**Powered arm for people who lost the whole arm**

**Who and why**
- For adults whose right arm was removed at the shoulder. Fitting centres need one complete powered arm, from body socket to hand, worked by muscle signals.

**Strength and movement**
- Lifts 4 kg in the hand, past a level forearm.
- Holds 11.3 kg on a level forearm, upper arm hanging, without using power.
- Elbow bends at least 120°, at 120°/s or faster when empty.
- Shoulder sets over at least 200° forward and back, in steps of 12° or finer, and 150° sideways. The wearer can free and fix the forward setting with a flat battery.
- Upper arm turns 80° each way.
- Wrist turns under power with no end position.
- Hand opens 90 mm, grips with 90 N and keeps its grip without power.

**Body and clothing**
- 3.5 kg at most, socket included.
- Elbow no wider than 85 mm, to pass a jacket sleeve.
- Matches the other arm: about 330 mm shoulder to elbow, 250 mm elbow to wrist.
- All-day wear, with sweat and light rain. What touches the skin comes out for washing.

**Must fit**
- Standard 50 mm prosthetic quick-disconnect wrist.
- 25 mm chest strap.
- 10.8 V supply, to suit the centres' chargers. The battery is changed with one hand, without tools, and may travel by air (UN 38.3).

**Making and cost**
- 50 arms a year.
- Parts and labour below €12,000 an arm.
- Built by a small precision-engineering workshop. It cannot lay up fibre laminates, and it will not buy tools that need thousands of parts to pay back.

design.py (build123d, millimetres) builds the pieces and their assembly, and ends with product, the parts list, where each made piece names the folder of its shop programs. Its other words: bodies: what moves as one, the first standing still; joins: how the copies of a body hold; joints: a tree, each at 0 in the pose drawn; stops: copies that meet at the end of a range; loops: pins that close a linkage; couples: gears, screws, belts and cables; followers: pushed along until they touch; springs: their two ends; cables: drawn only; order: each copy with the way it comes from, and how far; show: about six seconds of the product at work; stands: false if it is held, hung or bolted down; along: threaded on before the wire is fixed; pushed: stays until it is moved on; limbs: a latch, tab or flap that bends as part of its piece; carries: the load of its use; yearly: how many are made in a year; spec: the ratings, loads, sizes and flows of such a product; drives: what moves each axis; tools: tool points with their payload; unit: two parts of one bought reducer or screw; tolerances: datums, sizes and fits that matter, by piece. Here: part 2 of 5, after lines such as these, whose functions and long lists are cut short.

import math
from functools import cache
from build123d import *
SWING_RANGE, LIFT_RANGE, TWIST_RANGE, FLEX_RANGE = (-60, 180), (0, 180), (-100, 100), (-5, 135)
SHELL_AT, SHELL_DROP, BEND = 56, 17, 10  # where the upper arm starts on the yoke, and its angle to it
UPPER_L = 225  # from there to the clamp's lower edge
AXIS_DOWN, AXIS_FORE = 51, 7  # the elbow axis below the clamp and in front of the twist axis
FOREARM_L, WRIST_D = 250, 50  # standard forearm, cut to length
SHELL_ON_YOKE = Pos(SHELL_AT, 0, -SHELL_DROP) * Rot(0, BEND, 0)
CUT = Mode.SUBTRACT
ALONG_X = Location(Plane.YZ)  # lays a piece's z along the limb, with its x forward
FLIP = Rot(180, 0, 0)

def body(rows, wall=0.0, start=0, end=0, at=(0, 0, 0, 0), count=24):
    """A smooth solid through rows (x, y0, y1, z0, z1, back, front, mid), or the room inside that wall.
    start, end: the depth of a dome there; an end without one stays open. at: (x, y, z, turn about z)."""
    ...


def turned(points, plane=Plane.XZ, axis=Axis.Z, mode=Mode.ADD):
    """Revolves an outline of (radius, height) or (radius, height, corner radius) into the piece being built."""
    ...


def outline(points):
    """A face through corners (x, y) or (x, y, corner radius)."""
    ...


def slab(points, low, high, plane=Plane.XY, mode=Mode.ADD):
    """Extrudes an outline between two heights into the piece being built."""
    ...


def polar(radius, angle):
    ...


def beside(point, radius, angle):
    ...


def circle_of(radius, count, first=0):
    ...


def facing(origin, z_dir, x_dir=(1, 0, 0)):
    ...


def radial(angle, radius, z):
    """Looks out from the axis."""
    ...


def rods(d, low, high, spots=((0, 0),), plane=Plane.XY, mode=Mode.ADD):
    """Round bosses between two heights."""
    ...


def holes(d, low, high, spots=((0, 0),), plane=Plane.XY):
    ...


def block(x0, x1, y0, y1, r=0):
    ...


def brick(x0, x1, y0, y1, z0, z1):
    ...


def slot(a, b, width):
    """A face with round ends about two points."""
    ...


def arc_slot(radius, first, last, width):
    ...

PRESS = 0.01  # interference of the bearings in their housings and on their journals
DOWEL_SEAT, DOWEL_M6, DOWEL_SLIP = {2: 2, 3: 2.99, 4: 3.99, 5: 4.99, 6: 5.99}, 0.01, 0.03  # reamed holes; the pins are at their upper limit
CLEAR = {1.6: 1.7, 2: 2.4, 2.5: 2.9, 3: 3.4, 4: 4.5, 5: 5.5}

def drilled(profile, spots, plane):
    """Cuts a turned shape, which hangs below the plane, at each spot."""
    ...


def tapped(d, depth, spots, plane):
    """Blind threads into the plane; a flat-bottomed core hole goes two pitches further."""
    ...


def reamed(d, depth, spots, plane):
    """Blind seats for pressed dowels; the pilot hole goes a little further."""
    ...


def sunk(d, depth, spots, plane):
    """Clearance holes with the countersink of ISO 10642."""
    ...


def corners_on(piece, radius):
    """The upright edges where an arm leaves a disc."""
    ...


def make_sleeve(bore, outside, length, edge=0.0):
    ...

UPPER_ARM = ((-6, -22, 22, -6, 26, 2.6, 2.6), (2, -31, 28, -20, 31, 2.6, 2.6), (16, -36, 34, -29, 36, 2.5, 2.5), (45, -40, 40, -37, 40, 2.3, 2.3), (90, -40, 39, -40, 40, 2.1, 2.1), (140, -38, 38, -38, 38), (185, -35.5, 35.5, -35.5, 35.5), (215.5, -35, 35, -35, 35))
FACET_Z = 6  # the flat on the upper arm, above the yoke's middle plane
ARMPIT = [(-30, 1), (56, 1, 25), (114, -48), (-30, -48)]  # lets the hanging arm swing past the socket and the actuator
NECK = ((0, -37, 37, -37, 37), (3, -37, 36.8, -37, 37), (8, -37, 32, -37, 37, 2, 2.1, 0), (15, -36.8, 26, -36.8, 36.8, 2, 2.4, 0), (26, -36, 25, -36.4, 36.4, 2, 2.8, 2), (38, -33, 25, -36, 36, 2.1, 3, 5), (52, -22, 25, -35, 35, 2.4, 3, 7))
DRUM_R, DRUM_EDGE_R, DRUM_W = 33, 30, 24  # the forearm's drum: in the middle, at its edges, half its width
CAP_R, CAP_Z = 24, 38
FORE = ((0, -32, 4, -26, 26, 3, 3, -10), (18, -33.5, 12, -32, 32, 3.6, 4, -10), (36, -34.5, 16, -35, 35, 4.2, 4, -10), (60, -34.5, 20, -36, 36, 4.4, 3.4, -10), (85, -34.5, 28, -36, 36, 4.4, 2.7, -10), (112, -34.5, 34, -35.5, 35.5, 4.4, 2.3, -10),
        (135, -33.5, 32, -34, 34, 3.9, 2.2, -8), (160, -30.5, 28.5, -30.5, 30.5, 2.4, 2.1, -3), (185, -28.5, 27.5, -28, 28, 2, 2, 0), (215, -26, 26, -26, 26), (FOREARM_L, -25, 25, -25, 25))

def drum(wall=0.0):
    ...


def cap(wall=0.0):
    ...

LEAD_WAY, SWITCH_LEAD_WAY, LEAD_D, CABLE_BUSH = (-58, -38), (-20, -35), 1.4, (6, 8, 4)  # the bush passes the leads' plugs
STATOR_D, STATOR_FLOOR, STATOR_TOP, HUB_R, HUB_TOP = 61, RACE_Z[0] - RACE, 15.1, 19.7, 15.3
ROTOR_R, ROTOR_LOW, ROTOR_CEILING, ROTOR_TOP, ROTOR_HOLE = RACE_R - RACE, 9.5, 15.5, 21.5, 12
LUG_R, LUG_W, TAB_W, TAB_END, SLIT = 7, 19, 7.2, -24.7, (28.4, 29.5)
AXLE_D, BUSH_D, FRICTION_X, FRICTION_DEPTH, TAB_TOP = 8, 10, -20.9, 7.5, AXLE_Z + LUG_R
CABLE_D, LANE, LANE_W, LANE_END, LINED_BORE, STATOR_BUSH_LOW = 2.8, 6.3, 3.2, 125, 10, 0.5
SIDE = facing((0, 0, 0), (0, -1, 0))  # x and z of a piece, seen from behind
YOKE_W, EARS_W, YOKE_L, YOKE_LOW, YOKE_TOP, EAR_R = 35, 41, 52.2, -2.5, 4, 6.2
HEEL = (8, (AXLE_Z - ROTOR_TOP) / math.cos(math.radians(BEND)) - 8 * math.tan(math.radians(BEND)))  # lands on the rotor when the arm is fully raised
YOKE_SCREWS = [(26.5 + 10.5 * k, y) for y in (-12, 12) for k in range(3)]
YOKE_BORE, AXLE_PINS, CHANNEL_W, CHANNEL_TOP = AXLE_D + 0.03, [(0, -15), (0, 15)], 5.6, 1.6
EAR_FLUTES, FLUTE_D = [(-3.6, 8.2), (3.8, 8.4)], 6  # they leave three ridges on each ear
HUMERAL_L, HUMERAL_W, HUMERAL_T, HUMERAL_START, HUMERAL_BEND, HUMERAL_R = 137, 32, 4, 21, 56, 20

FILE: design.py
def make_yoke():
    with BuildPart() as yoke:
        slab([(-EAR_R, -EAR_R, EAR_R - 0.01), (EAR_R, -EAR_R, EAR_R - 3.8), (EAR_R, YOKE_LOW), (YOKE_L, YOKE_LOW), (YOKE_L, YOKE_TOP), (HEEL[0] + 2.5, YOKE_TOP, 3), HEEL, (-EAR_R, EAR_R + 1, EAR_R - 0.3)], -EARS_W / 2, EARS_W / 2, SIDE)
        for side in (1, -1):
            slab([(11, side * EARS_W / 2), (18, side * YOKE_W / 2, 8), (YOKE_L + 1, side * YOKE_W / 2), (YOKE_L + 1, side * EARS_W), (11, side * EARS_W)], -8, 8, mode=CUT)
        half = [(-8, LUG_W / 2 + 0.1), (12.5, LUG_W / 2 + 0.1, 3), (12.5, 5.2, 1), (17.5, 5.2, 3)]
        slab([*((p[0], -p[1], *p[2:]) for p in half), *half[::-1]], -8, 8, mode=CUT)
        slab(block(10, YOKE_L, LANE - CHANNEL_W / 2, LANE + CHANNEL_W / 2), YOKE_LOW, CHANNEL_TOP, mode=CUT)  # cable channel
        holes(FLUTE_D, -EARS_W / 2, EARS_W / 2, EAR_FLUTES, SIDE)
        holes(YOKE_BORE, -EARS_W / 2, EARS_W / 2, plane=SIDE)
        holes(2.5, -8, 8, AXLE_PINS)
        holes(CLEAR[3], YOKE_LOW, YOKE_TOP, YOKE_SCREWS)
    return yoke.part


AXLE_FIT = AXLE_D + 0.02


def make_axle():
    with BuildPart() as axle:
        rods(AXLE_FIT, -EARS_W / 2, EARS_W / 2)
        chamfer(axle.edges().filter_by(GeomType.CIRCLE), 0.5)
        holes(2.5, -AXLE_D, AXLE_D, AXLE_PINS, SIDE)
    return axle.part


BUSH_FIT, BUSH_BORE = BUSH_D - 0.02, AXLE_FIT - 0.03


def make_friction_bush():
    with BuildPart() as bush:
        rods(BUSH_FIT, 0, LUG_W)
        holes(BUSH_BORE, 0, LUG_W)
        chamfer(bush.edges().filter_by(GeomType.CIRCLE), 0.25)
    return bush.part


CONE_WASHER = (4.3, 9, 1, 0.1)  # bore, outside, thickness, and the dish that is left when the screw is set


def make_cone_washer():  # DIN 6796: keeps the squeeze as the bush wears
    bore, outside, t, dish = CONE_WASHER
    with BuildPart() as washer:
        turned([(bore / 2, dish), (outside / 2, 0), (outside / 2, t), (bore / 2, t + dish)])
    return washer.part


def make_spring_pin(d, length):  # ISO 8752, as driven in
    with BuildPart() as pin:
        add(make_sleeve(0.6 * d, d, length, 0.1 * d))
        slab(block(-0.06 * d, 0.06 * d, 0, d), 0, length, mode=CUT)
    return pin.part


GUIDE_FLOOR, GUIDE_NOSE = 0.9, 40


def make_cable_guide():  # lines the yoke's channel, and leads the cable over the humeral plate's edge on the lug's radius
    floor, half, centre = YOKE_LOW + GUIDE_FLOOR, CHANNEL_W / 2 - 0.2, (HUMERAL_START + 0.5, YOKE_LOW + GUIDE_FLOOR - LUG_R)
    tip = beside(centre, LUG_R, 90 + GUIDE_NOSE)
    low = tip[1] - 1
    with BuildPart() as guide:
        slab([(tip[0], low, 0.5), (HUMERAL_START - 0.05, low), (HUMERAL_START - 0.05, YOKE_LOW + 0.03), (YOKE_L - 4, YOKE_LOW + 0.03), (YOKE_L - 4, CHANNEL_TOP - 0.2), (tip[0], CHANNEL_TOP - 0.2, 1.5)], -half, half, SIDE)
        way = outline([centre, tip, (tip[0] - 1, tip[1] - 0.8), (tip[0] - 1, CHANNEL_TOP), (YOKE_L, CHANNEL_TOP), (YOKE_L, floor), (centre[0], floor)])
        slab(way - Pos(*centre) * Face(Wire.make_circle(LUG_R)), -LANE_W / 2, LANE_W / 2, SIDE, CUT)
    return guide.part


def bore_bush(length):
    """Lines the shoulder's centre hole; its bore passes the cable's plug."""
    with BuildPart() as bush:
        add(make_sleeve(LINED_BORE, ROTOR_HOLE - 0.05, length))
        fillet(bush.edges().filter_by(GeomType.CIRCLE).group_by(SortBy.RADIUS)[0], 0.7)
    return bush.part


def make_rotor_bush():
    return bore_bush(ROTOR_TOP - ROTOR_CEILING)


def make_stator_bush():
    return bore_bush(HUB_TOP - STATOR_BUSH_LOW)


HUMERAL_LEG = HUMERAL_L - (HUMERAL_BEND - HUMERAL_START)


def make_humeral_plate():
    knee = (HUMERAL_BEND, YOKE_LOW)
    end = Vector(knee) + Vector(polar(HUMERAL_LEG, -BEND))
    under = end + Vector(polar(HUMERAL_T, -90 - BEND))
    with BuildPart() as plate:
        slab([(HUMERAL_START, YOKE_LOW), (*knee, HUMERAL_R + HUMERAL_T), (end.X, end.Y), (under.X, under.Y), (HUMERAL_BEND - HUMERAL_T * math.tan(math.radians(BEND / 2)), YOKE_LOW - HUMERAL_T, HUMERAL_R), (HUMERAL_START, YOKE_LOW - HUMERAL_T)], -HUMERAL_W / 2, HUMERAL_W / 2, SIDE)
        holes(3, YOKE_LOW - HUMERAL_T, YOKE_LOW, YOKE_SCREWS)  # M3
    return plate.part


# ---------------------------------------------------------------- Upper arm and twist; collar and clamp are turned along z, from the clamp's lower edge
SHELL_T, CLAMP_L = 3, 9.5
HUMERAL_SLOT = HUMERAL_W + 0.7  # the adhesive fills the room beside the plate's edges
SPLIT = -CLAMP_L / 2  # where collar and elbow meet
RIM_R, RIM_T, NECK_R, NECK_T, SPIGOT_D = 28.5, 2.8, 26.3, 3.6, 49
COLLAR_D, COLLAR_TOP, COLLAR_GROOVES = 64, -32, (-15, -21, -27)
TWIST_STOP_R, TWIST_STOP_H, TWIST_STOP_HALF = 27, 1.8, 10
CLAMP_R, CLAMP_GAP, CLAMP_SEAT, CLAMP_THREAD, CLAMP_SCREWS = (35, 37), 0.5, 5, 7.5, [(y, SPLIT + 0.25) for y in (-32.6, 32.6)]
CLAMP_HEAD = 6.8


@cache
def make_upper_arm_shell():
    on_yoke = Plane(SHELL_ON_YOKE.inverse())
    knee = on_yoke.from_local_coords((HUMERAL_BEND, 0, YOKE_LOW))
    top, low, end = knee.Z, knee.Z - HUMERAL_T, knee.X + HUMERAL_LEG
    with BuildPart() as room:
        add(body(UPPER_ARM, SHELL_T))
        slab(block(-50, 300, -60, 60), FACET_Z - SHELL_T, 60, on_yoke, CUT)
        slab(offset(outline(ARMPIT), SHELL_T, mode=Mode.PRIVATE), -60, 60, SIDE, CUT)
        slab(block(-20, UPPER_ARM[0][0] + SHELL_T, -60, 60), -60, 60, mode=CUT)
        slab(block(UPPER_L + COLLAR_TOP - 1, 300, -60, 60), -60, 60, mode=CUT)
        for side in (1, -1):  # rails that grip the humeral plate
            slab([(side * y, z) for y, z in ((9, low - 2.5), (19, low - 2.5), (21, low + 0.5), (60, low + 0.5), (60, top - 0.5), (21, top - 0.5), (19, top + 2.5), (9, top + 2.5))], -10, end + 3, Plane.YZ, CUT)
    with BuildPart() as shell:
        add(body(UPPER_ARM))
        slab(block(-50, 300, -60, 60), FACET_Z, 60, on_yoke, CUT)
        slab(ARMPIT, -60, 60, SIDE, CUT)
        add(room.part, mode=CUT)
        turned([(UPPER_L + COLLAR_TOP - 1.5, 0), (UPPER_L + COLLAR_TOP - 1.5, COLLAR_D / 2 - 2), (UPPER_L + COLLAR_TOP, COLLAR_D / 2 - 2), (UPPER_L + COLLAR_TOP, COLLAR_D / 2 + 0.1), (UPPER_L, COLLAR_D / 2 + 0.1), (UPPER_L, 0)], Plane.XY, Axis.X, CUT)
        turned(block(UPPER_L - 26, UPPER_L - 24.5, 34.6, 40), Plane.XY, Axis.X, CUT)  # tie-off groove
        slab(block(-HUMERAL_SLOT / 2, HUMERAL_SLOT / 2, low - 0.15, top + 0.15), -10, end + 0.5, Plane.YZ, CUT)
        slab(block(-HUMERAL_SLOT / 2, HUMERAL_SLOT / 2, low - 1, top), -10, knee.X + 1, Plane.YZ, CUT)
        slab(block(-3, 9, top - 1, top + 4.5), -10, 0, Plane.YZ, CUT)  # passes the cable's plug
    return shell.part


COLLAR_BORE = [(SPIGOT_D / 2, SPLIT), (SPIGOT_D / 2, -CLAMP_L - 1.5), (COLLAR_D / 2 - 2.5, -CLAMP_L - 4.5), (COLLAR_D / 2 - 2.5, COLLAR_TOP)]


def keyed_disc(radius, outer, first, last):
    """A disc that reaches out to a larger radius between two angles, with rounded corners."""
    middle = (first + last) / 2
    corners = [polar(radius, first), polar(outer, first), polar(outer, last), polar(radius, last)]
    face = Face(Wire([Edge.make_line(*corners[:2]), Edge.make_three_point_arc(corners[1], polar(outer, middle), corners[2]), Edge.make_line(*corners[2:]), Edge.make_three_point_arc(corners[3], polar(radius, middle + 180), corners[0])]))
    return face.fillet_2d(0.8, face.vertices())


def twist_recess():
    return keyed_disc(SPIGOT_D / 2, TWIST_STOP_R + 0.1, 180 + TWIST_RANGE[0] - TWIST_STOP_HALF - 0.1, 180 + TWIST_RANGE[1] + TWIST_STOP_HALF + 0.1)


def make_lamination_collar():
    r = COLLAR_D / 2
    with BuildPart() as collar:
        turned([*COLLAR_BORE, (r - 0.5, COLLAR_TOP), (r, COLLAR_TOP + 0.5), (r, -CLAMP_L - 0.4), (NECK_R, -CLAMP_L - 0.4), (NECK_R, SPLIT - NECK_T), (RIM_R, SPLIT - RIM_T), (RIM_R, SPLIT)])
        for z in COLLAR_GROOVES:
            turned(block(r - 0.6, r, z - 1.5, z), mode=CUT)
        slab(twist_recess(), SPLIT - TWIST_STOP_H - 0.15, SPLIT, mode=CUT)
    return collar.part


DISC_Z, DISC_T, KEYHOLE_R = -24, 1.5, 14


def make_strain_relief_disc():  # the leads snap into its keyholes
    r = COLLAR_D / 2 - 2.6
    with BuildPart() as disc:
        turned([(10, 0), (10, DISC_T), (r, DISC_T), (r, -5), (r - DISC_T, -5), (r - DISC_T, 0)])
        holes(LEAD_D + 0.1, 0, DISC_T, circle_of(KEYHOLE_R, 12))
        for angle in range(0, 360, 30):
            slab(block(9, KEYHOLE_R, -0.55, 0.55), 0, DISC_T, Plane(Rot(0, 0, angle)), CUT)
    return disc.part


VEE = [(r, NECK_T - (r - NECK_R) * (NECK_T - RIM_T) / (RIM_R - NECK_R)) for r in (NECK_R + 0.15, RIM_R + 0.15)]


def clamp_half(side):
    turned([(CLAMP_R[0], 0.1 - CLAMP_L), (CLAMP_R[1], -1), (CLAMP_R[1], -0.1), (VEE[0][0], -0.1), *((r, SPLIT + t) for r, t in VEE), *((r, SPLIT - t) for r, t in VEE[::-1]), (VEE[0][0], 0.1 - CLAMP_L)])
    slab(block(side * CLAMP_GAP, -side * 40, -40, 40), -CLAMP_L, 0, mode=CUT)


def make_front_clamp():
    with BuildPart() as clamp:
        clamp_half(1)
        tapped(3, CLAMP_THREAD, [(-y, z) for y, z in CLAMP_SCREWS], facing((CLAMP_GAP, 0, 0), (-1, 0, 0), (0, -1, 0)))
    return clamp.part


def make_rear_clamp():
    with BuildPart() as clamp:
        clamp_half(-1)
        holes(CLEAR[3], -CLAMP_SEAT, 0, CLAMP_SCREWS, Plane.YZ)
        holes(CLAMP_HEAD, -40, -CLAMP_SEAT, CLAMP_SCREWS, Plane.YZ)
    return clamp.part


# ---------------------------------------------------------------- Elbow top and fork; the top is turned along z like the collar
TOP_D, TOP_SHOULDER, TOP_END, TOP_FRONT, SPIGOT_TOP = 61, 3.5, 15, 17.5, SPLIT - 3.25
TOP_NECK_END, POCKET_D, POCKET_FLOOR = 0.4, 47, 1.5
EAR_Z, EAR_T, EAR_HUB, IDLE_HUB = 26.5, 5, 20, 15.5
EAR_SCREW, *EAR_DOWELS = [(y, 9.8) for y in (-1.5, -10.5, 7.5)]  # forward of the twist axis, and below the clamp
EAR_SPOT, *EAR_DOWEL_SPOTS = [(x - AXIS_DOWN, y - AXIS_FORE) for y, x in (EAR_SCREW, *EAR_DOWELS)]
EAR_DOWEL, EAR_DOWEL_L = 5, 12  # they line up the ears and take the elbow's torque, 2.2 kN each at 40 N m
LOOM_WAY = ((-17, -9), (-17, -4), 7)
BOARD_T, INPUT_D, INPUT_SCREWS, INPUT_SPACER = 1.6, 46, [(8, -16), (-15.5, 8)], 3
PORT_H = 4.4  # the sockets' height
INPUT_PORTS = {1: (16.8, -7), 2: (11.6, -7), 3: (6.4, -7), 4: (18.4, 0), 5: (11.6, 7), 6: (6.4, 7), 7: (14.2, 13.2), 8: (16.8, 7), 9: (13.2, 0), 10: (8, 0), 11: (7.2, -17.5), 12: (0, -18), 13: (-7.2, -17.5), "loom": (-12, 4), "angle": (-8, 15)}
TOP_OUTSIDE = [(SPIGOT_D / 2 - 0.4, SPIGOT_TOP), (SPIGOT_D / 2 - 0.04, SPIGOT_TOP + 0.36), (SPIGOT_D / 2 - 0.04, SPLIT), (RIM_R, SPLIT), (RIM_R, SPLIT + RIM_T), (NECK_R, SPLIT + NECK_T), (NECK_R, TOP_NECK_END), (TOP_D / 2, TOP_NECK_END), (TOP_D / 2, TOP_END)]
RELIEF_D, RELIEF_AT, RELIEF_TOP, EAR_THREAD, INPUT_THREAD = 22, (3, 0), TOP_SHOULDER + 1, 10.5, 6


def make_elbow_top():
    with BuildPart() as top:
        turned([(0, SPIGOT_TOP), *TOP_OUTSIDE, (0, TOP_END)])
        slab(keyed_disc(SPIGOT_D / 2 - 0.04, TWIST_STOP_R, 180 - TWIST_STOP_HALF, 180 + TWIST_STOP_HALF), SPLIT - TWIST_STOP_H, SPLIT)
        holes(POCKET_D, SPIGOT_TOP, POCKET_FLOOR)
        slab(block(TOP_FRONT, 40, -40, 40), TOP_SHOULDER, TOP_END, mode=CUT)
        for side in (1, -1):
            slab(block(-40, 40, side * EAR_Z, side * 40), TOP_SHOULDER, TOP_END, mode=CUT)
            flat = facing((0, side * EAR_Z, 0), (0, side, 0), (-side, 0, 0))
            tapped(5, EAR_THREAD, [(side * -EAR_SCREW[0], EAR_SCREW[1])], flat)
            reamed(EAR_DOWEL, EAR_DOWEL_L - EAR_T, [(side * -y, z) for y, z in EAR_DOWELS], flat)
        holes(RELIEF_D, RELIEF_TOP, TOP_END, [RELIEF_AT])
        slab(slot(*LOOM_WAY), POCKET_FLOOR, TOP_END, mode=CUT)
        tapped(2.5, INPUT_THREAD, [(x, -y) for x, y in INPUT_SCREWS], facing((0, 0, POCKET_FLOOR), (0, 0, -1)))
    return top.part


def make_input_board():
    with BuildPart() as board:
        rods(INPUT_D, 0, BOARD_T)
        holes(2.7, 0, BOARD_T, [(x, -y) for x, y in INPUT_SCREWS])
        slab(INPUT_NOTCH, 0, BOARD_T, mode=CUT)
    return board.part


INPUT_NOTCH = [(-26, 1), (-16, 1, 1.5), (-16, 11, 1.5), (-26, 11)]
HUB_BOLT_R, HUB_PILOT, HUB_DOWEL = 8.5, 8, 4
HUB_SCREWS, HUB_DOWELS = [polar(HUB_BOLT_R, a) for a in (30, 150, 210, 330)], circle_of(HUB_BOLT_R, 2, 90)
ELBOW_STOP_R, ELBOW_STOP, ELBOW_STOP_W, ELBOW_STOP_H = 21.75, (185, 205), 2.6, 5  # the lug meets its groove's ends a degree past the range
ELBOW_GROOVE = (ELBOW_STOP_R, ELBOW_STOP[0] - FLEX_RANGE[1], ELBOW_STOP[1] - FLEX_RANGE[0], ELBOW_STOP_W + 0.7)
EAR_ROOT = TOP_SHOULDER - AXIS_DOWN
EAR_SHANK = [(0, -15), (-30, -14.5 - AXIS_FORE, 20), (EAR_ROOT, -14.5 - AXIS_FORE, 1), (EAR_ROOT, 12 - AXIS_FORE, 1), (-30, 12 - AXIS_FORE, 12)]
EAR_STEM, IDLE_STEM = [*EAR_SHANK, (-10, 16), (0, 16)], [*EAR_SHANK, (-12, 17, 4), (0, 15)]
SENSOR_SCREWS, SENSOR_T = [polar(16.6, a) for a in (130, 220)], 1
IDLE_BEARING, OUTPUT_BEARING, INPUT_BEARING = (17, 26, 5), (25, 37, 7), (4, 9, 4)  # 6803, 6805, 684
IDLE_JOURNAL, OUTPUT_JOURNAL, INPUT_JOURNAL = (IDLE_BEARING[0] + PRESS) / 2, (OUTPUT_BEARING[0] + PRESS) / 2, (INPUT_BEARING[0] + 0.006) / 2
IDLE_LIP, ANGLE_PORT = 0.5, (-3, -7)


def ear_blank(ear, hub, stem):
    rods(2 * hub, 0, EAR_T)
    slab(stem, 0, EAR_T)
    fillet(corners_on(ear, hub), 4)
    holes(EAR_DOWEL + DOWEL_SLIP, 0, EAR_T, EAR_DOWEL_SPOTS)


def make_drive_ear():
    with BuildPart() as ear:
        ear_blank(ear, EAR_HUB, EAR_STEM)
        sunk(5, EAR_T, [EAR_SPOT], Plane.XY.offset(EAR_T))
        holes(HUB_PILOT, 0, EAR_T)
        holes(CLEAR[4], 0, EAR_T, HUB_SCREWS)
        holes(HUB_DOWEL + DOWEL_SLIP, 0, EAR_T, HUB_DOWELS)
        slab(arc_slot(ELBOW_STOP_R, *ELBOW_STOP, ELBOW_STOP_W), -ELBOW_STOP_H, 0)
    return ear.part


def make_idle_ear():  # the flat loom winds on its hub
    with BuildPart() as ear:
        ear_blank(ear, IDLE_HUB, IDLE_STEM)
        sunk(5, EAR_T, [(EAR_SPOT[0], -EAR_SPOT[1])], facing((0, 0, 0), (0, 0, -1)))
        holes(IDLE_BEARING[1] - PRESS, IDLE_LIP, EAR_T)
        holes(IDLE_BEARING[1] - 3, 0, IDLE_LIP)
        holes(2, 0, EAR_T, SENSOR_SCREWS)  # M2
    return ear.part


def make_angle_board():
    with BuildPart() as board:
        slab([(-16.5, -14.5, 3.5), (-8, -14.5, 3), (6, -8, 3), (6, 7, 3), (-7.5, 16.5, 3), (-14.5, 16.5, 3.5)], 0, SENSOR_T)
        holes(2.2, 0, SENSOR_T, SENSOR_SCREWS)
    return board.part


COVER_T, COVER_FRONT, COVER_REAR = 1.8, 13, 34  # the neck's lower edges, in front of and behind the drum
COVER_SEAM, CAP_BLEND = 0.4, 3
COVER_CLIPS = [(8.2, 22), (21, -28)]
COVER_HOOK = [(-0.8, 1), (0.8, 1), (0.8, -9), (1.6, -9.5), (0.6, -12), (-0.8, -12)]
COVER_CATCH = [(-2, 0), (0.9, 0), (0.9, -8.95), (1.9, -9.55), (1.9, -12.5), (-2, -12.5)]
ON_AXIS = Pos(AXIS_DOWN, AXIS_FORE, 0)


def neck_window(grow, half):
    return Solid.extrude(Plane.XY.offset(-half) * outline([(COVER_FRONT - grow, 60), (COVER_FRONT - grow, 0), (COVER_REAR - grow, 0), (COVER_REAR - grow, -60), (100, -60), (100, 60)]), (0, 0, 2 * half))


@cache
def elbow_covers():
    outside = (body(NECK) - neck_window(0, DRUM_W + 0.5) - ON_AXIS * Solid.make_cylinder(DRUM_R + 0.6, 2 * DRUM_W + 1, Plane.XY.offset(-DRUM_W - 0.5))).fuse(ON_AXIS * cap(), ON_AXIS * FLIP * cap())
    room = (body(NECK, COVER_T) - neck_window(COVER_T, DRUM_W + 0.5 + COVER_T)).fuse(ON_AXIS * cap(COVER_T), ON_AXIS * FLIP * cap(COVER_T))
    with BuildPart() as inside:
        add(room)
        turned(block(TOP_NECK_END + 0.6, TOP_SHOULDER - 0.2, TOP_D / 2 + 0.1, 50), Plane.XY, Axis.X, CUT)  # rib round the elbow top
        holes(8, -50, 50, COVER_CLIPS)
        slab(block(TOP_SHOULDER + 0.1, TOP_SHOULDER + 3, TOP_FRONT + 0.1, 50), -12, 12, mode=CUT)
        slab(block(TOP_END + 0.1, COVER_CLIPS[1][0], -50, -24), -6, 6, mode=CUT)
    seam = brick(-1, 100, -60, 60, -COVER_SEAM / 2, COVER_SEAM / 2) - body(NECK, COVER_SEAM)
    with BuildPart() as covers:
        add(outside)
        fillet([e for e in covers.edges().filter_by(GeomType.BSPLINE) if abs((e @ 0.5).Z) > DRUM_W + 1 and CAP_R + 1 < math.dist(tuple(e @ 0.5)[:2], (AXIS_DOWN, AXIS_FORE)) < DRUM_EDGE_R], CAP_BLEND)
        add(seam, mode=CUT)
        add(inside.part, mode=CUT)
        slab(block(TOP_SHOULDER, TOP_END + 0.3, -20, TOP_FRONT + 0.1), -EAR_Z - 0.2, EAR_Z + 0.2, mode=CUT)
        for stem, side in ((EAR_STEM, 1), (IDLE_STEM, -1)):  # room for the ears
            slab(offset(ON_AXIS * outline(stem), 0.3, mode=Mode.PRIVATE), *sorted((0, side * (EAR_Z + EAR_T + 0.2))), mode=CUT)
    return covers.part


def clips(shape, half, mode):
    """Hooks that hold the covers together round the elbow top, or their catches; a blade in the seam opens them."""
    for x, y in COVER_CLIPS:
        slab([(y + math.copysign(1, y) * u, z) for u, z in shape], x - half, x + half, Plane.YZ, mode)


def make_outer_elbow_cover():
    half = elbow_covers() & brick(-1, 100, -60, 60, 0, 60)
    with BuildPart() as cover:
        add(half)
        clips(COVER_HOOK, 2.5, Mode.ADD)
    return cover.part


def make_inner_elbow_cover():
    half = elbow_covers() & brick(-1, 100, -60, 60, -60, 0)
    with BuildPart() as cover:
        add(half)
        clips(COVER_CATCH, 2.8, CUT)
    return cover.part


# ---------------------------------------------------------------- Elbow drive, on the forearm
SPLINE_D, SPLINE_T, SPLINE_BOLT_R, SPLINE_Z, CUP_L, CUP_BORE, CUP_BOLT_R, WAVE_BORE = 60, 6.5, 27, -4.6, 21.4, 11, 9.5, 8  # strain wave set, size 17
SPLINE_LOW, HUB_LOW = SPLINE_Z - SPLINE_T, SPLINE_Z + CUP_L
REDUCER, BIG_TEETH, SMALL_TEETH, BELT_TEETH, BELT_PITCH, BELT_W, BELT_Z = 120, 26, 12, 120, 2, 6, -22.2
BIG_R, SMALL_R = (n * BELT_PITCH / (2 * math.pi) for n in (BIG_TEETH, SMALL_TEETH))
BELT_SPAN, BELT_TILT = 100.9, 4.4
MOTOR_AT = polar(BELT_SPAN, BELT_TILT)
MOTOR_D, MOTOR_L, MOTOR_Z, BRAKE_D, BRAKE_L = 28, 24, -12, 26, 11
MOTOR_SCREWS = [(MOTOR_AT[0] + x, MOTOR_AT[1] + y) for x, y in circle_of(9.5, 4, 45)]
BRAKE_SCREWS, SHAFT_FLAT = circle_of(9.5, 2), 1
HOUSING_LOW, HOUSING_SHOULDER, HOUSING_D, HOUSING_RIM, CUP_ROOM, OUTPUT_Z = SPLINE_Z - 1.5, 4.5, 50.4, 61.4, 44.9, 18.8
HOUSING_TOP = OUTPUT_Z + OUTPUT_BEARING[2]
FRAME_LOW, FRAME_TOP, FRAME_R, FRAME_BACK, FRAME_EDGE, FRAME_FRONT, FRAME_SEAT, FRAME_END, FLOOR_Y = -15.7, -7, 29.9, -4.7, 7.5, 20, 84, 122, -6.7
FRAME_RELIEF, FRAME_THREAD, MOTOR_PILOT, MOTOR_HEADS, BELT_TAKE_UP = (43.8, 0.6), 6.8, 10.5, (5.2, 1.2), 0.8
FRAME_SCREWS, FRAME_POCKET = [(x, (FRAME_LOW + FRAME_TOP) / 2) for x in (46, 76)], ((54, 1.4), (68, 1.4), 7)
TRUNNION_R, TRUNNION_LOW, TRUNNION_FLOOR, TRUNNION_RIM, TRUNNION_END = 24, -25.5, -23.3, 17.5, -30.8
SPLINE_SPOTS, SPLINE_DOWELS, SPLINE_HEADS, FRAME_DOWEL, SPLINE_DOWEL_L = circle_of(SPLINE_BOLT_R, 6, 30), circle_of(SPLINE_BOLT_R, 2), 3, 3, 16
TRUNNION_SCREWS, TRUNNION_DOWELS = [polar(21, a) for a in (45, 117, 189, 261)], [polar(21, a) for a in (81, 225)]
SEAL = (20, 26, 4)  # keeps the reducer's grease off the belt
OUTPUT_SEAT, INPUT_SEAT = (OUTPUT_BEARING[1] - PRESS) / 2, (INPUT_BEARING[1] + 0.02) / 2  # the small bearings slide into their seats, whose floors take the wave generator's thrust both ways
INPUT_SHIM, INPUT_PLAY = (6.8, 8.8, 0.5), 0.1  # bore, outside, thickness; the most end play that it leaves
HOUSING_BORE = [(SPLINE_D / 2 + 0.32, HOUSING_LOW), (SPLINE_D / 2 + 0.02, HOUSING_LOW + 0.3), (SPLINE_D / 2 + 0.02, SPLINE_Z), (CUP_ROOM / 2, SPLINE_Z), (CUP_ROOM / 2, OUTPUT_Z - 1.2), (17.25, OUTPUT_Z - 1.2), (17.25, OUTPUT_Z), (OUTPUT_SEAT, OUTPUT_Z), (OUTPUT_SEAT, HOUSING_TOP - 0.3), (OUTPUT_SEAT + 0.3, HOUSING_TOP)]
HOUSING_OUTSIDE = [(HOUSING_D / 2, HOUSING_TOP), (HOUSING_D / 2, HOUSING_SHOULDER), (HOUSING_RIM / 2 - 0.4, HOUSING_SHOULDER), (HOUSING_RIM / 2, HOUSING_SHOULDER - 0.4), (HOUSING_RIM / 2, HOUSING_LOW)]
SPLINE_THREAD, SPLINE_DOWEL_DEPTH, ELBOW_GROOVE_DEPTH = 7, FRAME_LOW + SPLINE_DOWEL_L - SPLINE_Z, 4.6

def make_gear_housing():
    seat = facing((0, 0, SPLINE_Z), (0, 0, -1))
    with BuildPart() as housing:
        turned([*HOUSING_BORE, *HOUSING_OUTSIDE])
        tapped(3, SPLINE_THREAD, SPLINE_SPOTS, seat)
        reamed(FRAME_DOWEL, SPLINE_DOWEL_DEPTH, SPLINE_DOWELS, seat)
        slab(arc_slot(*ELBOW_GROOVE), HOUSING_TOP - ELBOW_GROOVE_DEPTH, HOUSING_TOP, mode=CUT)
    return housing.part


HUB_NOSE, HUB_DOWEL_L, CUP_SCREWS = HUB_LOW - 7.5, 10, circle_of(CUP_BOLT_R, 6)
HUB_FLOOR = HUB_NOSE + INPUT_BEARING[2] + INPUT_SHIM[2] + INPUT_PLAY
HUB_OUTSIDE = [(CUP_BORE / 2 - 0.3, HUB_NOSE), (CUP_BORE / 2 - 0.01, HUB_NOSE + 0.29), (CUP_BORE / 2 - 0.01, HUB_LOW), (OUTPUT_JOURNAL - 0.4, HUB_LOW), (OUTPUT_JOURNAL, HUB_LOW + 0.4), (OUTPUT_JOURNAL, HOUSING_TOP), (14, HOUSING_TOP), (14, EAR_Z),
               (HUB_PILOT / 2 - 0.015, EAR_Z), (HUB_PILOT / 2 - 0.015, EAR_Z + 2.6), (HUB_PILOT / 2 - 0.415, EAR_Z + 3)]


def make_output_hub():
    with BuildPart() as hub:
        turned([(0, HUB_FLOOR + 0.5), (3.25, HUB_FLOOR + 0.5), (3.25, HUB_FLOOR), (INPUT_SEAT, HUB_FLOOR), (INPUT_SEAT, HUB_NOSE + 0.3), (INPUT_SEAT + 0.3, HUB_NOSE), *HUB_OUTSIDE, (0, EAR_Z + 3)])
        holes(3, HUB_LOW, EAR_Z, CUP_SCREWS)  # M3
        holes(4, HUB_LOW, EAR_Z, HUB_SCREWS)  # M4
        reamed(HUB_DOWEL, HUB_DOWEL_L - EAR_T, HUB_DOWELS, Plane.XY.offset(EAR_Z))
    return hub.part


def make_input_shim():  # its thickness is chosen at assembly and sets the input shaft's end play
    return make_sleeve(*INPUT_SHIM)


CUP_BOSS, CUP_BOSS_T, CUP_RING_T, CUP_RING_HOLE = 27.2, 3.6, 2, 3.2


def make_cup_ring():
    with BuildPart() as ring:
        rods(CUP_BOSS, 0, CUP_RING_T)
        holes(CUP_BORE + 0.3, 0, CUP_RING_T)
        holes(CUP_RING_HOLE, 0, CUP_RING_T, CUP_SCREWS)
    return ring.part


def make_circular_spline():  # the fine teeth are drawn as smooth faces
    with BuildPart() as ring:
        add(make_sleeve(43.3, SPLINE_D, SPLINE_T, 0.6))
        holes(3.5, 0, SPLINE_T, circle_of(SPLINE_BOLT_R, 12))
    return ring.part


def make_flexspline():
    r, boss = 21.45, CUP_BOSS / 2
    with BuildPart() as cup:
        turned([(CUP_BORE / 2, CUP_L), (boss, CUP_L), (boss, CUP_L - 0.3), (r - 0.25, CUP_L - 0.3, 2), (r - 0.25, 0.5), (r, 0), (r, -SPLINE_T), (r - 0.8, -SPLINE_T), (r - 0.8, CUP_L - 0.8, 1.5), (boss, CUP_L - 0.8), (boss, CUP_L - CUP_BOSS_T), (CUP_BORE / 2, CUP_L - CUP_BOSS_T)])
        holes(3.5, 0, CUP_L, CUP_SCREWS)
    return cup.part


WAVE_T, WAVE_HUB_D, WAVE_HUB, WAVE_SET, WAVE_SET_WAYS, PULLEY_SEAT = SPLINE_T - 0.3, 18.8, SPLINE_T + 4.6, -8.8, (0, 90), 6


def make_wave_generator():
    with BuildPart() as plug:
        turned([(WAVE_BORE / 2, 0), (20.5, 0), (20.5, -WAVE_T), (18.9, -WAVE_T), (18.9, -3.2), (16.5, -3.2), (16.5, -WAVE_T), (WAVE_HUB_D / 2, -WAVE_T), (WAVE_HUB_D / 2, -WAVE_HUB), (WAVE_BORE / 2, -WAVE_HUB)])
        for angle in WAVE_SET_WAYS:
            holes(3, 0, WAVE_HUB_D / 2, plane=radial(angle, 0, WAVE_SET))
    return plug.part


def make_seal_sleeve():  # covers the set screws, and gives the seal its track
    with BuildPart() as sleeve:
        turned([(WAVE_HUB_D / 2 + 0.02, 0), (SEAL[0] / 2 - 0.3, 0), (SEAL[0] / 2, 0.8), (SEAL[0] / 2, WAVE_HUB - WAVE_T), (WAVE_HUB_D / 2 + 0.02, WAVE_HUB - WAVE_T)])
    return sleeve.part


def make_seal():
    bore, outside, width = SEAL[0] / 2, SEAL[1] / 2 + 0.04, SEAL[2]
    with BuildPart() as seal:
        turned([(outside, 0), (outside, width), (outside - 1, width), (outside - 1, 1), (bore + 1.2, 1), (bore + 0.7, width - 0.6), (bore - 0.1, width - 1.2), (bore + 0.4, 0)])
    return seal.part


def make_input_shaft():  # the wave generator is held between its collar and the pulley, whose seat is knurled
    a, b, seat, hub_end = TRUNNION_FLOOR - INPUT_BEARING[2], HUB_NOSE + INPUT_BEARING[2], WAVE_BORE / 2 - 0.005, SPLINE_Z - WAVE_HUB + 0.2
    with BuildPart() as shaft:
        turned([(0, a), (1.7, a), (INPUT_JOURNAL, a + 0.3), (INPUT_JOURNAL, TRUNNION_FLOOR), (2.7, TRUNNION_FLOOR), (PULLEY_SEAT / 2, TRUNNION_FLOOR + 0.3), (PULLEY_SEAT / 2, hub_end), (seat - 0.3, hub_end), (seat, hub_end + 0.3), (seat, SPLINE_Z),
                (5, SPLINE_Z), (5, SPLINE_Z + 2), (4, SPLINE_Z + 3), (4, HUB_NOSE - 0.8), (2.7, HUB_NOSE - 0.8), (2.7, HUB_NOSE), (INPUT_JOURNAL, HUB_NOSE), (INPUT_JOURNAL, b - 0.3), (1.7, b), (0, b)])
    return shaft.part


def make_pulley(teeth, bore, hub=0.0, flat=0.0):
    """With a hub it has no flanges, so that the belt slides on from the side."""
    r = teeth * BELT_PITCH / (2 * math.pi) - 0.254
    with BuildPart() as pulley:
        rods(2 * r, -0.2, BELT_W + 0.2)
        holes(1.3, -0.2, BELT_W + 0.2, circle_of(r - 0.1, teeth))
        if hub:
            rods(12, BELT_W + 0.2, hub)
        else:
            rods(2 * r + 2.4, -0.7, -0.2)
            rods(2 * r + 2.4, BELT_W + 0.2, BELT_W + 0.7)
        holes(bore, -1, BELT_W + 4)
        if flat:
            slab(block(flat, bore / 2 + 0.2, -1.3, 1.3), -0.7, BELT_W + 0.7)
    return pulley.part


def make_belt():  # GT2, 6 mm; drawn without its teeth
    lean = math.degrees(math.asin((BIG_R - SMALL_R) / BELT_SPAN))
    with BuildPart() as belt:
        for h, mode in ((0.38, Mode.ADD), (-0.25, CUT)):
            (x0, y0), (x1, y1) = polar(BIG_R + h, 90 - lean), polar(SMALL_R + h, 90 - lean)
            with BuildSketch():
                with BuildLine():
                    Line((x0, y0), (BELT_SPAN + x1, y1))
                    ThreePointArc((BELT_SPAN + x1, y1), (BELT_SPAN + SMALL_R + h, 0), (BELT_SPAN + x1, -y1))
                    Line((BELT_SPAN + x1, -y1), (x0, -y0))
                    ThreePointArc((x0, -y0), (-BIG_R - h, 0), (x0, y0))
                make_face()
            extrude(amount=BELT_W, dir=(0, 0, 1), mode=mode)
    return belt.part


def make_elbow_motor():
    with BuildPart() as motor:
        turned([(1.55, -1.5), (5, -1.5), (5, 0), (MOTOR_D / 2, 0, 0.5), (MOTOR_D / 2, MOTOR_L, 0.5), (1.55, MOTOR_L), (1.55, MOTOR_L - 4), (6.2, MOTOR_L - 4), (6.2, 4), (1.55, 4)])
        holes(2.5, 0, 5, circle_of(9.5, 4, 45))
        holes(2, MOTOR_L - 5, MOTOR_L, BRAKE_SCREWS)
    return motor.part


def make_elbow_rotor():
    with BuildPart() as rotor:
        rods(3, BELT_Z - 0.7 - MOTOR_Z, MOTOR_L + 4.5)
        rods(12, 4.1, MOTOR_L - 4.1)
        slab(block(SHAFT_FLAT, 2, -2, 2), -12, -2.5, mode=CUT)
    return rotor.part


def make_brake_coil():
    with BuildPart() as brake:
        turned([(2.5, 0), (BRAKE_D / 2, 0), (BRAKE_D / 2, BRAKE_L, 0.8), (0, BRAKE_L), (0, 5), (3.2, 5), (3.2, 3.1), (7.7, 3.1), (7.7, 1.4), (2.5, 1.4)])
        holes(2.2, 0, BRAKE_L, BRAKE_SCREWS)
        holes(4.2, BRAKE_L - 2.5, BRAKE_L, BRAKE_SCREWS)
    return brake.part


def make_brake_disc():
    with BuildPart() as disc:
        turned([(1.49, 1.5), (7.5, 1.5), (7.5, 3), (3, 3), (3, 4.5), (1.49, 4.5)])
    return disc.part


FRAME_BEAM = [(20, FRAME_BACK), (FRAME_END, FRAME_BACK, 1), (FRAME_END, FRAME_FRONT, 1), (FRAME_SEAT + 2, FRAME_FRONT, 5), (FRAME_SEAT - 5, FRAME_EDGE, 6), (20, FRAME_EDGE)]


def take_up(point, width):
    """A slot along the belt: the motor is pushed out to tighten it."""
    return slot(beside(point, -BELT_TAKE_UP, BELT_TILT), beside(point, BELT_TAKE_UP, BELT_TILT), width)


def head_pockets(spots):
    """Room for M3 heads, open toward the rim."""
    return [slot((x, y), (1.2 * x, 1.2 * y), 6.2) for x, y in spots]


def make_forearm_frame():
    with BuildPart() as frame:
        rods(2 * FRAME_R, FRAME_LOW, FRAME_TOP)
        slab(FRAME_BEAM, FRAME_LOW, FRAME_TOP)
        fillet(corners_on(frame, FRAME_R), 5)
        slab(block(FRAME_SEAT, FRAME_END + 1, -20, 40), MOTOR_Z, FRAME_TOP, mode=CUT)
        slab(block(-40, SPLINE_D / 2 + 0.2, -40, 40), SPLINE_LOW, FRAME_TOP, mode=CUT)
        holes(FRAME_RELIEF[0], SPLINE_LOW - FRAME_RELIEF[1], SPLINE_LOW)
        holes(SEAL[1], FRAME_LOW, SPLINE_LOW)
        holes(CLEAR[3], FRAME_LOW, SPLINE_LOW, SPLINE_SPOTS)
        for pocket in head_pockets(SPLINE_SPOTS):
            slab(pocket, FRAME_LOW, FRAME_LOW + SPLINE_HEADS, mode=CUT)
        holes(FRAME_DOWEL + DOWEL_SLIP, FRAME_LOW, SPLINE_LOW, SPLINE_DOWELS)
        holes(DOWEL_SEAT[FRAME_DOWEL], FRAME_LOW, SPLINE_LOW, TRUNNION_DOWELS)
        holes(3, FRAME_LOW, SPLINE_LOW, TRUNNION_SCREWS)  # M3
        slab(take_up(MOTOR_AT, MOTOR_PILOT), FRAME_LOW, MOTOR_Z, mode=CUT)
        for screw in MOTOR_SCREWS:
            slab(take_up(screw, CLEAR[2.5]), FRAME_LOW, MOTOR_Z, mode=CUT)
            slab(take_up(screw, MOTOR_HEADS[0]), FRAME_LOW, FRAME_LOW + MOTOR_HEADS[1], mode=CUT)
        slab(slot(*FRAME_POCKET), FRAME_LOW + 2, FRAME_TOP, mode=CUT)
        tapped(3, FRAME_THREAD, FRAME_SCREWS, facing((0, FRAME_BACK, 0), (0, -1, 0)))
    return frame.part


BELT_WINDOW, MAGNET, MAGNET_SEAT, HEAD_POCKET = 10.5, (6, 1.5), 6.1, 3.7
TRUNNION_OUTSIDE = [(TRUNNION_R, FRAME_LOW), (TRUNNION_R, TRUNNION_LOW), (9.75, TRUNNION_LOW), (9.75, TRUNNION_LOW - 0.5), (IDLE_JOURNAL, TRUNNION_LOW - 0.5), (IDLE_JOURNAL, TRUNNION_END + 0.3), (IDLE_JOURNAL - 0.3, TRUNNION_END)]
TRUNNION_BORE = [(6.5, TRUNNION_END), (6.5, TRUNNION_END + 1.5), (MAGNET_SEAT / 2, TRUNNION_END + 1.5), (MAGNET_SEAT / 2, TRUNNION_FLOOR - 4), (INPUT_SEAT, TRUNNION_FLOOR - 4), (INPUT_SEAT, TRUNNION_FLOOR - 0.3), (INPUT_SEAT + 0.3, TRUNNION_FLOOR), (TRUNNION_RIM, TRUNNION_FLOOR), (TRUNNION_RIM, FRAME_LOW)]


def make_trunnion():
    with BuildPart() as trunnion:
        turned([*TRUNNION_OUTSIDE, *TRUNNION_BORE])
        slab(block(0, 30, -BELT_WINDOW, BELT_WINDOW), TRUNNION_FLOOR, FRAME_LOW, Plane(Rot(0, 0, BELT_TILT)), CUT)
        holes(CLEAR[3], TRUNNION_LOW, FRAME_LOW, TRUNNION_SCREWS)
        holes(FRAME_DOWEL + DOWEL_SLIP, TRUNNION_LOW, FRAME_LOW, TRUNNION_DOWELS)
        for pocket in head_pockets(TRUNNION_SCREWS):
            slab(pocket, TRUNNION_LOW, TRUNNION_LOW + HEAD_POCKET, mode=CUT)
    return trunnion.part


GUIDE_R, GUIDE_LOW, GUIDE_ARC = 22.7, -31, (-82, 3)


def make_loom_guide():  # the loom rolls in a loop between this wall and the idle ear's hub, as in a clock spring
    seat, top = TRUNNION_R + 0.05, TRUNNION_FLOOR - 0.1
    with BuildPart() as guide:
        turned([(GUIDE_R, GUIDE_LOW), (GUIDE_R + 1.2, GUIDE_LOW), (seat + 1.2, TRUNNION_LOW - 1.2), (seat + 1.2, top), (seat, top), (seat, TRUNNION_LOW), (GUIDE_R, TRUNNION_LOW)])
        slab([(0, 0), *(polar(50, a) for a in (GUIDE_ARC[1], 90, 180, GUIDE_ARC[0]))], GUIDE_LOW, top, mode=CUT)
    return guide.part


def make_magnet(d, thickness):
    with BuildPart() as magnet:
        rods(d, 0, thickness)
    return magnet.part


# ---------------------------------------------------------------- Forearm shells and battery
FORE_T, SEAM_Y, SEAM_END, SEAM_GAP = 1.8, -4, 167, 0.15
PACK_X, PACK_L, PACK_W, PACK_T, BAY_Y = 38, 85, 59, 22.4, FLOOR_Y - 2
PACK_END, PACK_Y = PACK_X + PACK_L, BAY_Y - 0.6  # the pack lies on two rails, clear of the screw heads
LID_X, LID_HALF, LID_T, KEYS = (20, 134), 30.2, 1.5, [(27, z) for z in (-7, 7)]
CLIP_X, CLIP_W, CLIP_Y, BARB, BARB_BACK, TONGUES = 130.2, 22, -19, 0.8, 1.4, (-17, 17)  # the barb's back slopes 30 degrees, so 13 N lift the cover
BAY_MOUTH = (PACK_X - 3.9, -33)  # this end of the bay slopes, so that the pack tips out when its tab is pulled
LID_DEEP, LID_LEAN_Y, LID_LEAN = -15, -28.7, 35  # at the corners the cover's edge and its recess lean, so that the shell's lip is no feather edge
LID_BACKING_Y, LID_BACKING_Z = -21.5, 26.5  # the shell is solid behind the two corners of the cover's recess
KEY_D, KEY_H, MOUNT_MARK, PIP_D, PIP_R = 8, 5.7, (46, 3.4), 0.9, 0.9
SHELL_SCREWS = [(x, z) for x in (55, 114) for z in (-26.5, 26.5)]
# The frame's end lies between a bulkhead of the front shell, which brings the hand's load onto it, and a cradle of the rear shell
BULKHEAD_X, BULKHEAD_Y, SHOE_X, CRADLE_X, FORK_T = (115.5, 120.5), 18, (110.5, FRAME_END), (111, 117), 3
STRINGER, STRINGER_Y = [(58, 33), (80, 29), (135, 27), (165, 24), (185, 24), (203, 25.5), (203, 50), (58, 50)], (-8, 3)  # the front shell is thicker along the seam
CONTACT_WAY = block(117.6, PACK_END + 3.4, -15.7, 11.7, 1.5)  # the contact is soldered to the board first, and passes here with it
CONTROL_X, CONTROL_L, CONTROL_W, CONTROL_Y = 141, 50, 46, -2.5
CONTROL_SCREWS = [(x, z) for x in (-21.5, 21.5) for z in (-19.5, 19.5)]
CONTROL_PORTS = {"keys": (-13, -19), "motor": (0, -17), "brake": (13, -19), "loom": (-11, 19), "hall": (0, 19), "wrist": (21, -7), "hand": (21, 6)}
BLADES, KEYPAD_Y = [-10 + 4 * k for k in range(5)], -28.6
WRIST_BORE, COLLAR_L, COLLAR_LIP, COLLAR_SCREWS, COLLAR_SCREW_AT = 45.5, 40.5, 1.5, (60, 180, 300), (25.3, -17.5)
FLEXED = Rot(0, 0, -FLEX_RANGE[1] - 1.5) * ON_AXIS.inverse()  # the elbow's neck as the forearm meets it, just past the stop


@cache
def forearm_skin(wall=0.0):
    """The forearm with its drum, notched for the caps and scooped for the neck and the clamp."""
    neck = (body(NECK, -0.7 - wall) - neck_window(-0.7 - wall, DRUM_W - wall - 0.2)) & brick(-5, 44, 2, 60, -60, 60)
    rim = (Plane.YZ * (Face(Wire.make_circle(NECK[0][2] + 1 + wall)) & outline(block(24, 50, -50, 50)))).face()  # sweeps in ahead of the neck
    with BuildPart() as skin:
        add(body(FORE, wall))
        add(FLEXED * neck, mode=CUT)
        add(Solid.revolve(FLEXED * rim, 12, Axis.Z), mode=CUT)
        add(FLEXED * Solid.extrude(rim, (-2 * CLAMP_L, 0, 0)), mode=CUT)
        for side in (1, -1):
            holes(2 * (DRUM_EDGE_R + 0.4 + wall), DRUM_W - wall, 50, plane=facing((0, 0, 0), (0, 0, side)))
        add(drum(wall))
    return skin.part


def lid_prism(grow):
    half = LID_HALF + grow
    foot = half - (LID_DEEP - LID_LEAN_Y) * math.tan(math.radians(LID_LEAN))
    with BuildPart() as prism:
        slab(block(LID_X[0] - grow, LID_X[1] + grow, -half, half, 4 + grow), -LID_DEEP, 45, SIDE)
        for side in (1, -1):
            slab([(LID_LEAN_Y, side * half), (LID_DEEP, side * half), (LID_DEEP, side * foot)], LID_X[0] - 1, LID_X[1] + 1, Plane.YZ, CUT)
    return prism.part.solid()


def rear_region(grow):
    return Solid.extrude(Plane.XY.offset(-60) * outline([(-60, SEAM_Y + grow), (SEAM_END + grow, SEAM_Y + grow, 5 + grow), (SEAM_END + grow, -60), (-60, -60)]), (0, 0, 120))


def drum_ribs(low):
    """Makes room for the frame's ring, and leaves ribs that bear on the gear housing and the trunnion and take the side loads."""
    rods(2 * FRAME_R + 0.6, FRAME_LOW - 0.1, SPLINE_LOW)
    for d, z in ((HOUSING_D, HOUSING_SHOULDER + 0.1), (HOUSING_D, OUTPUT_Z - 1), (2 * TRUNNION_R, FRAME_LOW - 2.6)):
        add(Pos(0, 0, z) * make_sleeve(d + 0.3, 2 * DRUM_R, 2.5) & brick(-50, 10, low, low + 2 * DRUM_R, -30, 30), mode=CUT)


@cache
def make_rear_shell():
    recess = lid_prism(0.2) - body(FORE, LID_T + 0.1)
    room, skin = forearm_skin(FORE_T), forearm_skin() & rear_region(0)
    with BuildPart() as inside:
        add(room)
        drum_ribs(-2 * DRUM_R)
        slab([(LID_X[0] - 4, -60), (LID_X[0] - 4, -26), (BAY_MOUTH[0] - 0.8, -26), (PACK_X - 2, FLOOR_Y), (LID_X[1] + 3, FLOOR_Y), (LID_X[1] + 3, -60)], -50, 50, mode=CUT)  # the bay
        for side in (1, -1):
            slab(block(LID_X[0] - 2, PACK_X, -60, LID_BACKING_Y), *sorted((side * LID_BACKING_Z, side * 50)), mode=CUT)
        holes(8, -SEAM_Y, 10, SHELL_SCREWS, SIDE)
        holes(5.6, -SEAM_Y, 50, [(CONTROL_X + x, z) for x, z in CONTROL_SCREWS], SIDE)
    with BuildPart() as shell:
        add(skin)
        add(inside.part, mode=CUT)
        add(recess, mode=CUT)
        holes(HOUSING_RIM + 0.4, HOUSING_LOW - 0.2, HOUSING_SHOULDER)
        slab(block(PACK_X - 0.3, PACK_END + 0.3, -PACK_W / 2 - 0.3, PACK_W / 2 + 0.3, 1), -BAY_Y, 50, SIDE, CUT)
        slab([(PACK_X - 0.3, PACK_Y), BAY_MOUTH, (BAY_MOUTH[0], -50), (PACK_X + 1, -50), (PACK_X + 1, PACK_Y)], -PACK_W / 2 - 0.3, PACK_W / 2 + 0.3, mode=CUT)
        for z in (-20, 20):
            slab(block(PACK_X + 3, PACK_END - 3, z - 2, z + 2), -BAY_Y, -PACK_Y, SIDE)
        slab(block(LID_X[1], LID_X[1] + 4, -8, 8), 30.4, 50, SIDE, CUT)  # notch for a fingertip
        slab(block(PACK_END, PACK_END + 3.4, -14.2, 10.2), -SEAM_Y, 50, SIDE, CUT)
        slab([(CLIP_X - 2.6, -50), (CLIP_X - 2.6, CLIP_Y + 1), (CLIP_X + 1.6 + BARB, CLIP_Y + 1), (CLIP_X + 1.6 + BARB, CLIP_Y - 1.55), (CLIP_X + 1.4, CLIP_Y - 1.9 - BARB_BACK), (CLIP_X + 1.4, -50)], -CLIP_W / 2 - 0.4, CLIP_W / 2 + 0.4, mode=CUT)
        slab(block(KEYS[0][0] - 5.2, KEYS[0][0] + 5.2, -12.7, 12.7, 2), -KEYPAD_Y, 50, SIDE, CUT)
        slab(block(KEYS[0][0] + 0.6, KEYS[0][0] + 4.6, -3.5, 3.5, 1), 20, 30, SIDE, CUT)  # passes the keypad's plug
        for z in TONGUES:
            slab(block(LID_X[0] - 2.6, LID_X[0] + 5.5, z - 4.3, z + 4.3), 27.5, 30.4, SIDE, CUT)
            slab(block(LID_X[0] - 0.2, LID_X[0] + 5.5, z - 4.3, z + 4.3), 27.5, 40, SIDE, CUT)
        holes(3.2, -SEAM_Y, 10, SHELL_SCREWS, SIDE)
        holes(6, -SEAM_Y + 2, 50, SHELL_SCREWS, SIDE)
        slab(CONTACT_WAY, -SEAM_Y, -BAY_Y, SIDE, CUT)
        for x, _ in FRAME_SCREWS:  # pads under the frame, and the cradle with its cross rib
            slab(block(x - 5, x + 5, FLOOR_Y - 1, FRAME_BACK), FRAME_LOW, FRAME_TOP)
        slab([(FLOOR_Y - 1, -23.2), (CONTROL_Y, -23.2), (CONTROL_Y, FRAME_LOW - 0.05), (FRAME_BACK, FRAME_LOW - 0.05), (FRAME_BACK, MOTOR_Z + 0.05), (CONTROL_Y, MOTOR_Z + 0.05), (CONTROL_Y, 23.2), (FLOOR_Y - 1, 23.2)], *CRADLE_X, Plane.YZ)
        slab(block(MOTOR_AT[0], CRADLE_X[1], FLOOR_Y - 1, FRAME_BACK), -23.2, MOTOR_Z - 0.3)
        sunk(3, FRAME_BACK - BAY_Y, FRAME_SCREWS, SIDE.offset(-BAY_Y))
        rods(5.6, -CONTROL_Y, -SEAM_Y + 0.5, [(CONTROL_X + x, z) for x, z in CONTROL_SCREWS], SIDE)
        holes(1.75, -CONTROL_Y, -CONTROL_Y + 5.5, [(CONTROL_X + x, z) for x, z in CONTROL_SCREWS], SIDE)
    return shell.part


@cache
def make_front_shell():
    room, skin = forearm_skin(FORE_T), forearm_skin() - rear_region(SEAM_GAP)
    scoop = max(point.Y for point, _ in skin.solid().find_intersection_points(Axis((MOUNT_MARK[0], 0, 0), (0, 1, 0))))
    with BuildPart() as inside:
        add(room)
        drum_ribs(0)
        for x, z in SHELL_SCREWS:  # bosses, webbed to the wall
            slab(slot((x, z), (x, 1.5 * z), 6.4), -50, 10, SIDE, CUT)
        slab(block(FRAME_SCREWS[1][0] - 3, FRAME_SCREWS[1][0], FRAME_EDGE + 0.1, 50), FRAME_LOW, 30, mode=CUT)  # rib that bears on the frame
        slab([(50, -50), (50, 50), (SEAM_Y, 50), (SEAM_Y, 25.5), (BULKHEAD_Y, 25.5, 5), (BULKHEAD_Y, -23.5, 4), (SEAM_Y, -23.5), (SEAM_Y, -50)], *BULKHEAD_X, Plane.YZ, CUT)
        slab(block(*SHOE_X, FRAME_FRONT, 50), FRAME_LOW - FORK_T, MOTOR_Z + FORK_T, mode=CUT)
        for side in (1, -1):
            slab([(x, side * z) for x, z in STRINGER], -STRINGER_Y[1], -STRINGER_Y[0], SIDE, CUT)
        slab(block(FOREARM_L - COLLAR_L - 3, 300, -40, 40), -40, 40, mode=CUT)
    with BuildPart() as shell:
        add(skin)
        add(inside.part, mode=CUT)
        slab([(FRAME_FRONT, FRAME_LOW - 0.15), (FRAME_FRONT, MOTOR_Z + 0.15), (BULKHEAD_Y - 1, MOTOR_Z + 0.5), (BULKHEAD_Y - 1, FRAME_LOW - 0.5)], *SHOE_X, Plane.YZ, CUT)
        rods(6.4, -SEAM_Y - 1, -SEAM_Y, SHELL_SCREWS, SIDE)
        holes(2.3, -SEAM_Y - 12, -SEAM_Y, SHELL_SCREWS, SIDE)
        slab(block(22, 48, 5, 10.6), BELT_Z - 0.4, BELT_Z + BELT_W + 0.4, mode=CUT)  # room for the belt
        holes(MOUNT_MARK[1], -scoop - 2, 0.5 - scoop, [(MOUNT_MARK[0], 0)], SIDE)  # dimple in the scoop, with three pips
        rods(PIP_D, -scoop - 0.1, 0.6 - scoop, [beside((MOUNT_MARK[0], 0), PIP_R, a) for a in (0, 120, 240)], SIDE)
        holes(WRIST_BORE, FOREARM_L - COLLAR_L - 4, FOREARM_L, plane=Plane.YZ)
        slab(block(FOREARM_L - COLLAR_LIP, 300, -40, 40), -40, 40, mode=CUT)
        for angle in COLLAR_SCREWS:  # under the glove's cuff
            seat = Plane(Pos(FOREARM_L, 0, 0) * ALONG_X * Location(radial(angle, *COLLAR_SCREW_AT)))
            sunk(3, 4, [(0, 0)], seat)
            holes(2.24 * 3, 0, 2, plane=seat)
    return shell.part


def make_battery_cover():
    skin = (body(FORE) - body(FORE, LID_T)) & lid_prism(0)
    with BuildPart() as lid:
        add(skin)
        drilled([(0, 2), (KEY_D / 2 + 2.8, 2), (KEY_D / 2 + 0.4, -0.4), (KEY_D / 2 + 0.4, -4), (0, -4)], KEYS, SIDE.offset(KEY_H - KEYPAD_Y - 0.7))  # dished for a fingertip
        slab([(CLIP_X, -32.9), (CLIP_X, CLIP_Y), (CLIP_X + 0.9, CLIP_Y), (CLIP_X + 1.3 + BARB, CLIP_Y - 1.9), (CLIP_X + 1.3, CLIP_Y - 1.9 - BARB_BACK), (CLIP_X + 1.3, -32.9)], -CLIP_W / 2, CLIP_W / 2)
        for z in TONGUES:
            slab([(LID_X[0] - 2, -28.8), (LID_X[0] + 5, -28.8), (LID_X[0] + 5, -32.2), (LID_X[0] + 0.5, -32.2), (LID_X[0] + 0.5, -30.2), (LID_X[0] - 2, -30.2)], z - 4, z + 4)
    return lid.part


def make_battery():  # three 18650 cells; the underside lies on y = 0
    with BuildPart() as pack:
        slab([(0, -PACK_W / 2, 3), (0, PACK_W / 2, 3), (-PACK_T, PACK_W / 2, 11), (-PACK_T, -PACK_W / 2, 11)], 0, PACK_L, Plane.YZ)
        for z in BLADES:
            slab(block(PACK_L - 6, PACK_L, -11, 0), z - 0.4, z + 0.4, mode=CUT)
        slab([(-0.2, -4), (0, -4), (0, -PACK_T), (8, -PACK_T), (8, -PACK_T - 0.5), (30, -PACK_T - 0.5), (30, -PACK_T - 0.7), (-0.2, -PACK_T - 0.7)], -6, 6)  # pull tab, folded under the cover
    return pack.part


def make_battery_contact():
    with BuildPart() as contact:
        slab(block(0.3, 3.35, -11.3, CONTROL_Y - BAY_Y), -14.15, 10.15)
        for z in BLADES:
            slab(block(-5, 0.3, -10, -1), z - 0.4, z + 0.4)
    return contact.part


def make_keypad():
    with BuildPart() as pad:
        slab(block(-5, 5, -12.5, 12.5, 2), 0, 1.6)
        rods(KEY_D, 1.6, KEY_H, [(0, z) for _, z in KEYS])
        fillet(pad.edges().group_by(Axis.Z)[-1], 0.8)
    return pad.part


def make_control_board():
    with BuildPart() as board:
        slab(block(-CONTROL_L / 2, CONTROL_L / 2, -CONTROL_W / 2, CONTROL_W / 2, 3), 0, BOARD_T)
        slab(block(-CONTROL_L, FRAME_END + 0.5 - CONTROL_X, -FRAME_TOP - 0.4, 0.4 - FRAME_LOW, 1), 0, BOARD_T, mode=CUT)
        holes(2.4, 0, BOARD_T, CONTROL_SCREWS)
    return board.part


# ---------------------------------------------------------------- Wrist rotator, turned along z from the forearm's end
WRIST_MODULE, WRIST_GEAR, WRIST_PINION, WRIST_GEAR_Z = 0.5, 40, 18, (-38, -33)
WRIST_MOTOR_AT = (WRIST_MODULE * (WRIST_GEAR + WRIST_PINION) / 2, 0)
TAIL_BEARING, NOSE_Z, TAIL_Z = (12, 21, 5), -19, -32.5  # a 6801 at the gear, and a 6803 at the hand
WRIST_PLATE_T, WRIST_SCREWS, WRIST_DOWELS = 2.5, [polar(18, a) for a in (70, 180, 290)], [polar(18, a) for a in (125, 235)]
WRIST_MOTOR_SCREWS = [(WRIST_MOTOR_AT[0], y) for y in (-5.5, 5.5)]
WRIST_MOTOR = (16, 40, 6, [(0, y) for _, y in WRIST_MOTOR_SCREWS], 2)  # diameter, length, boss, tapped holes
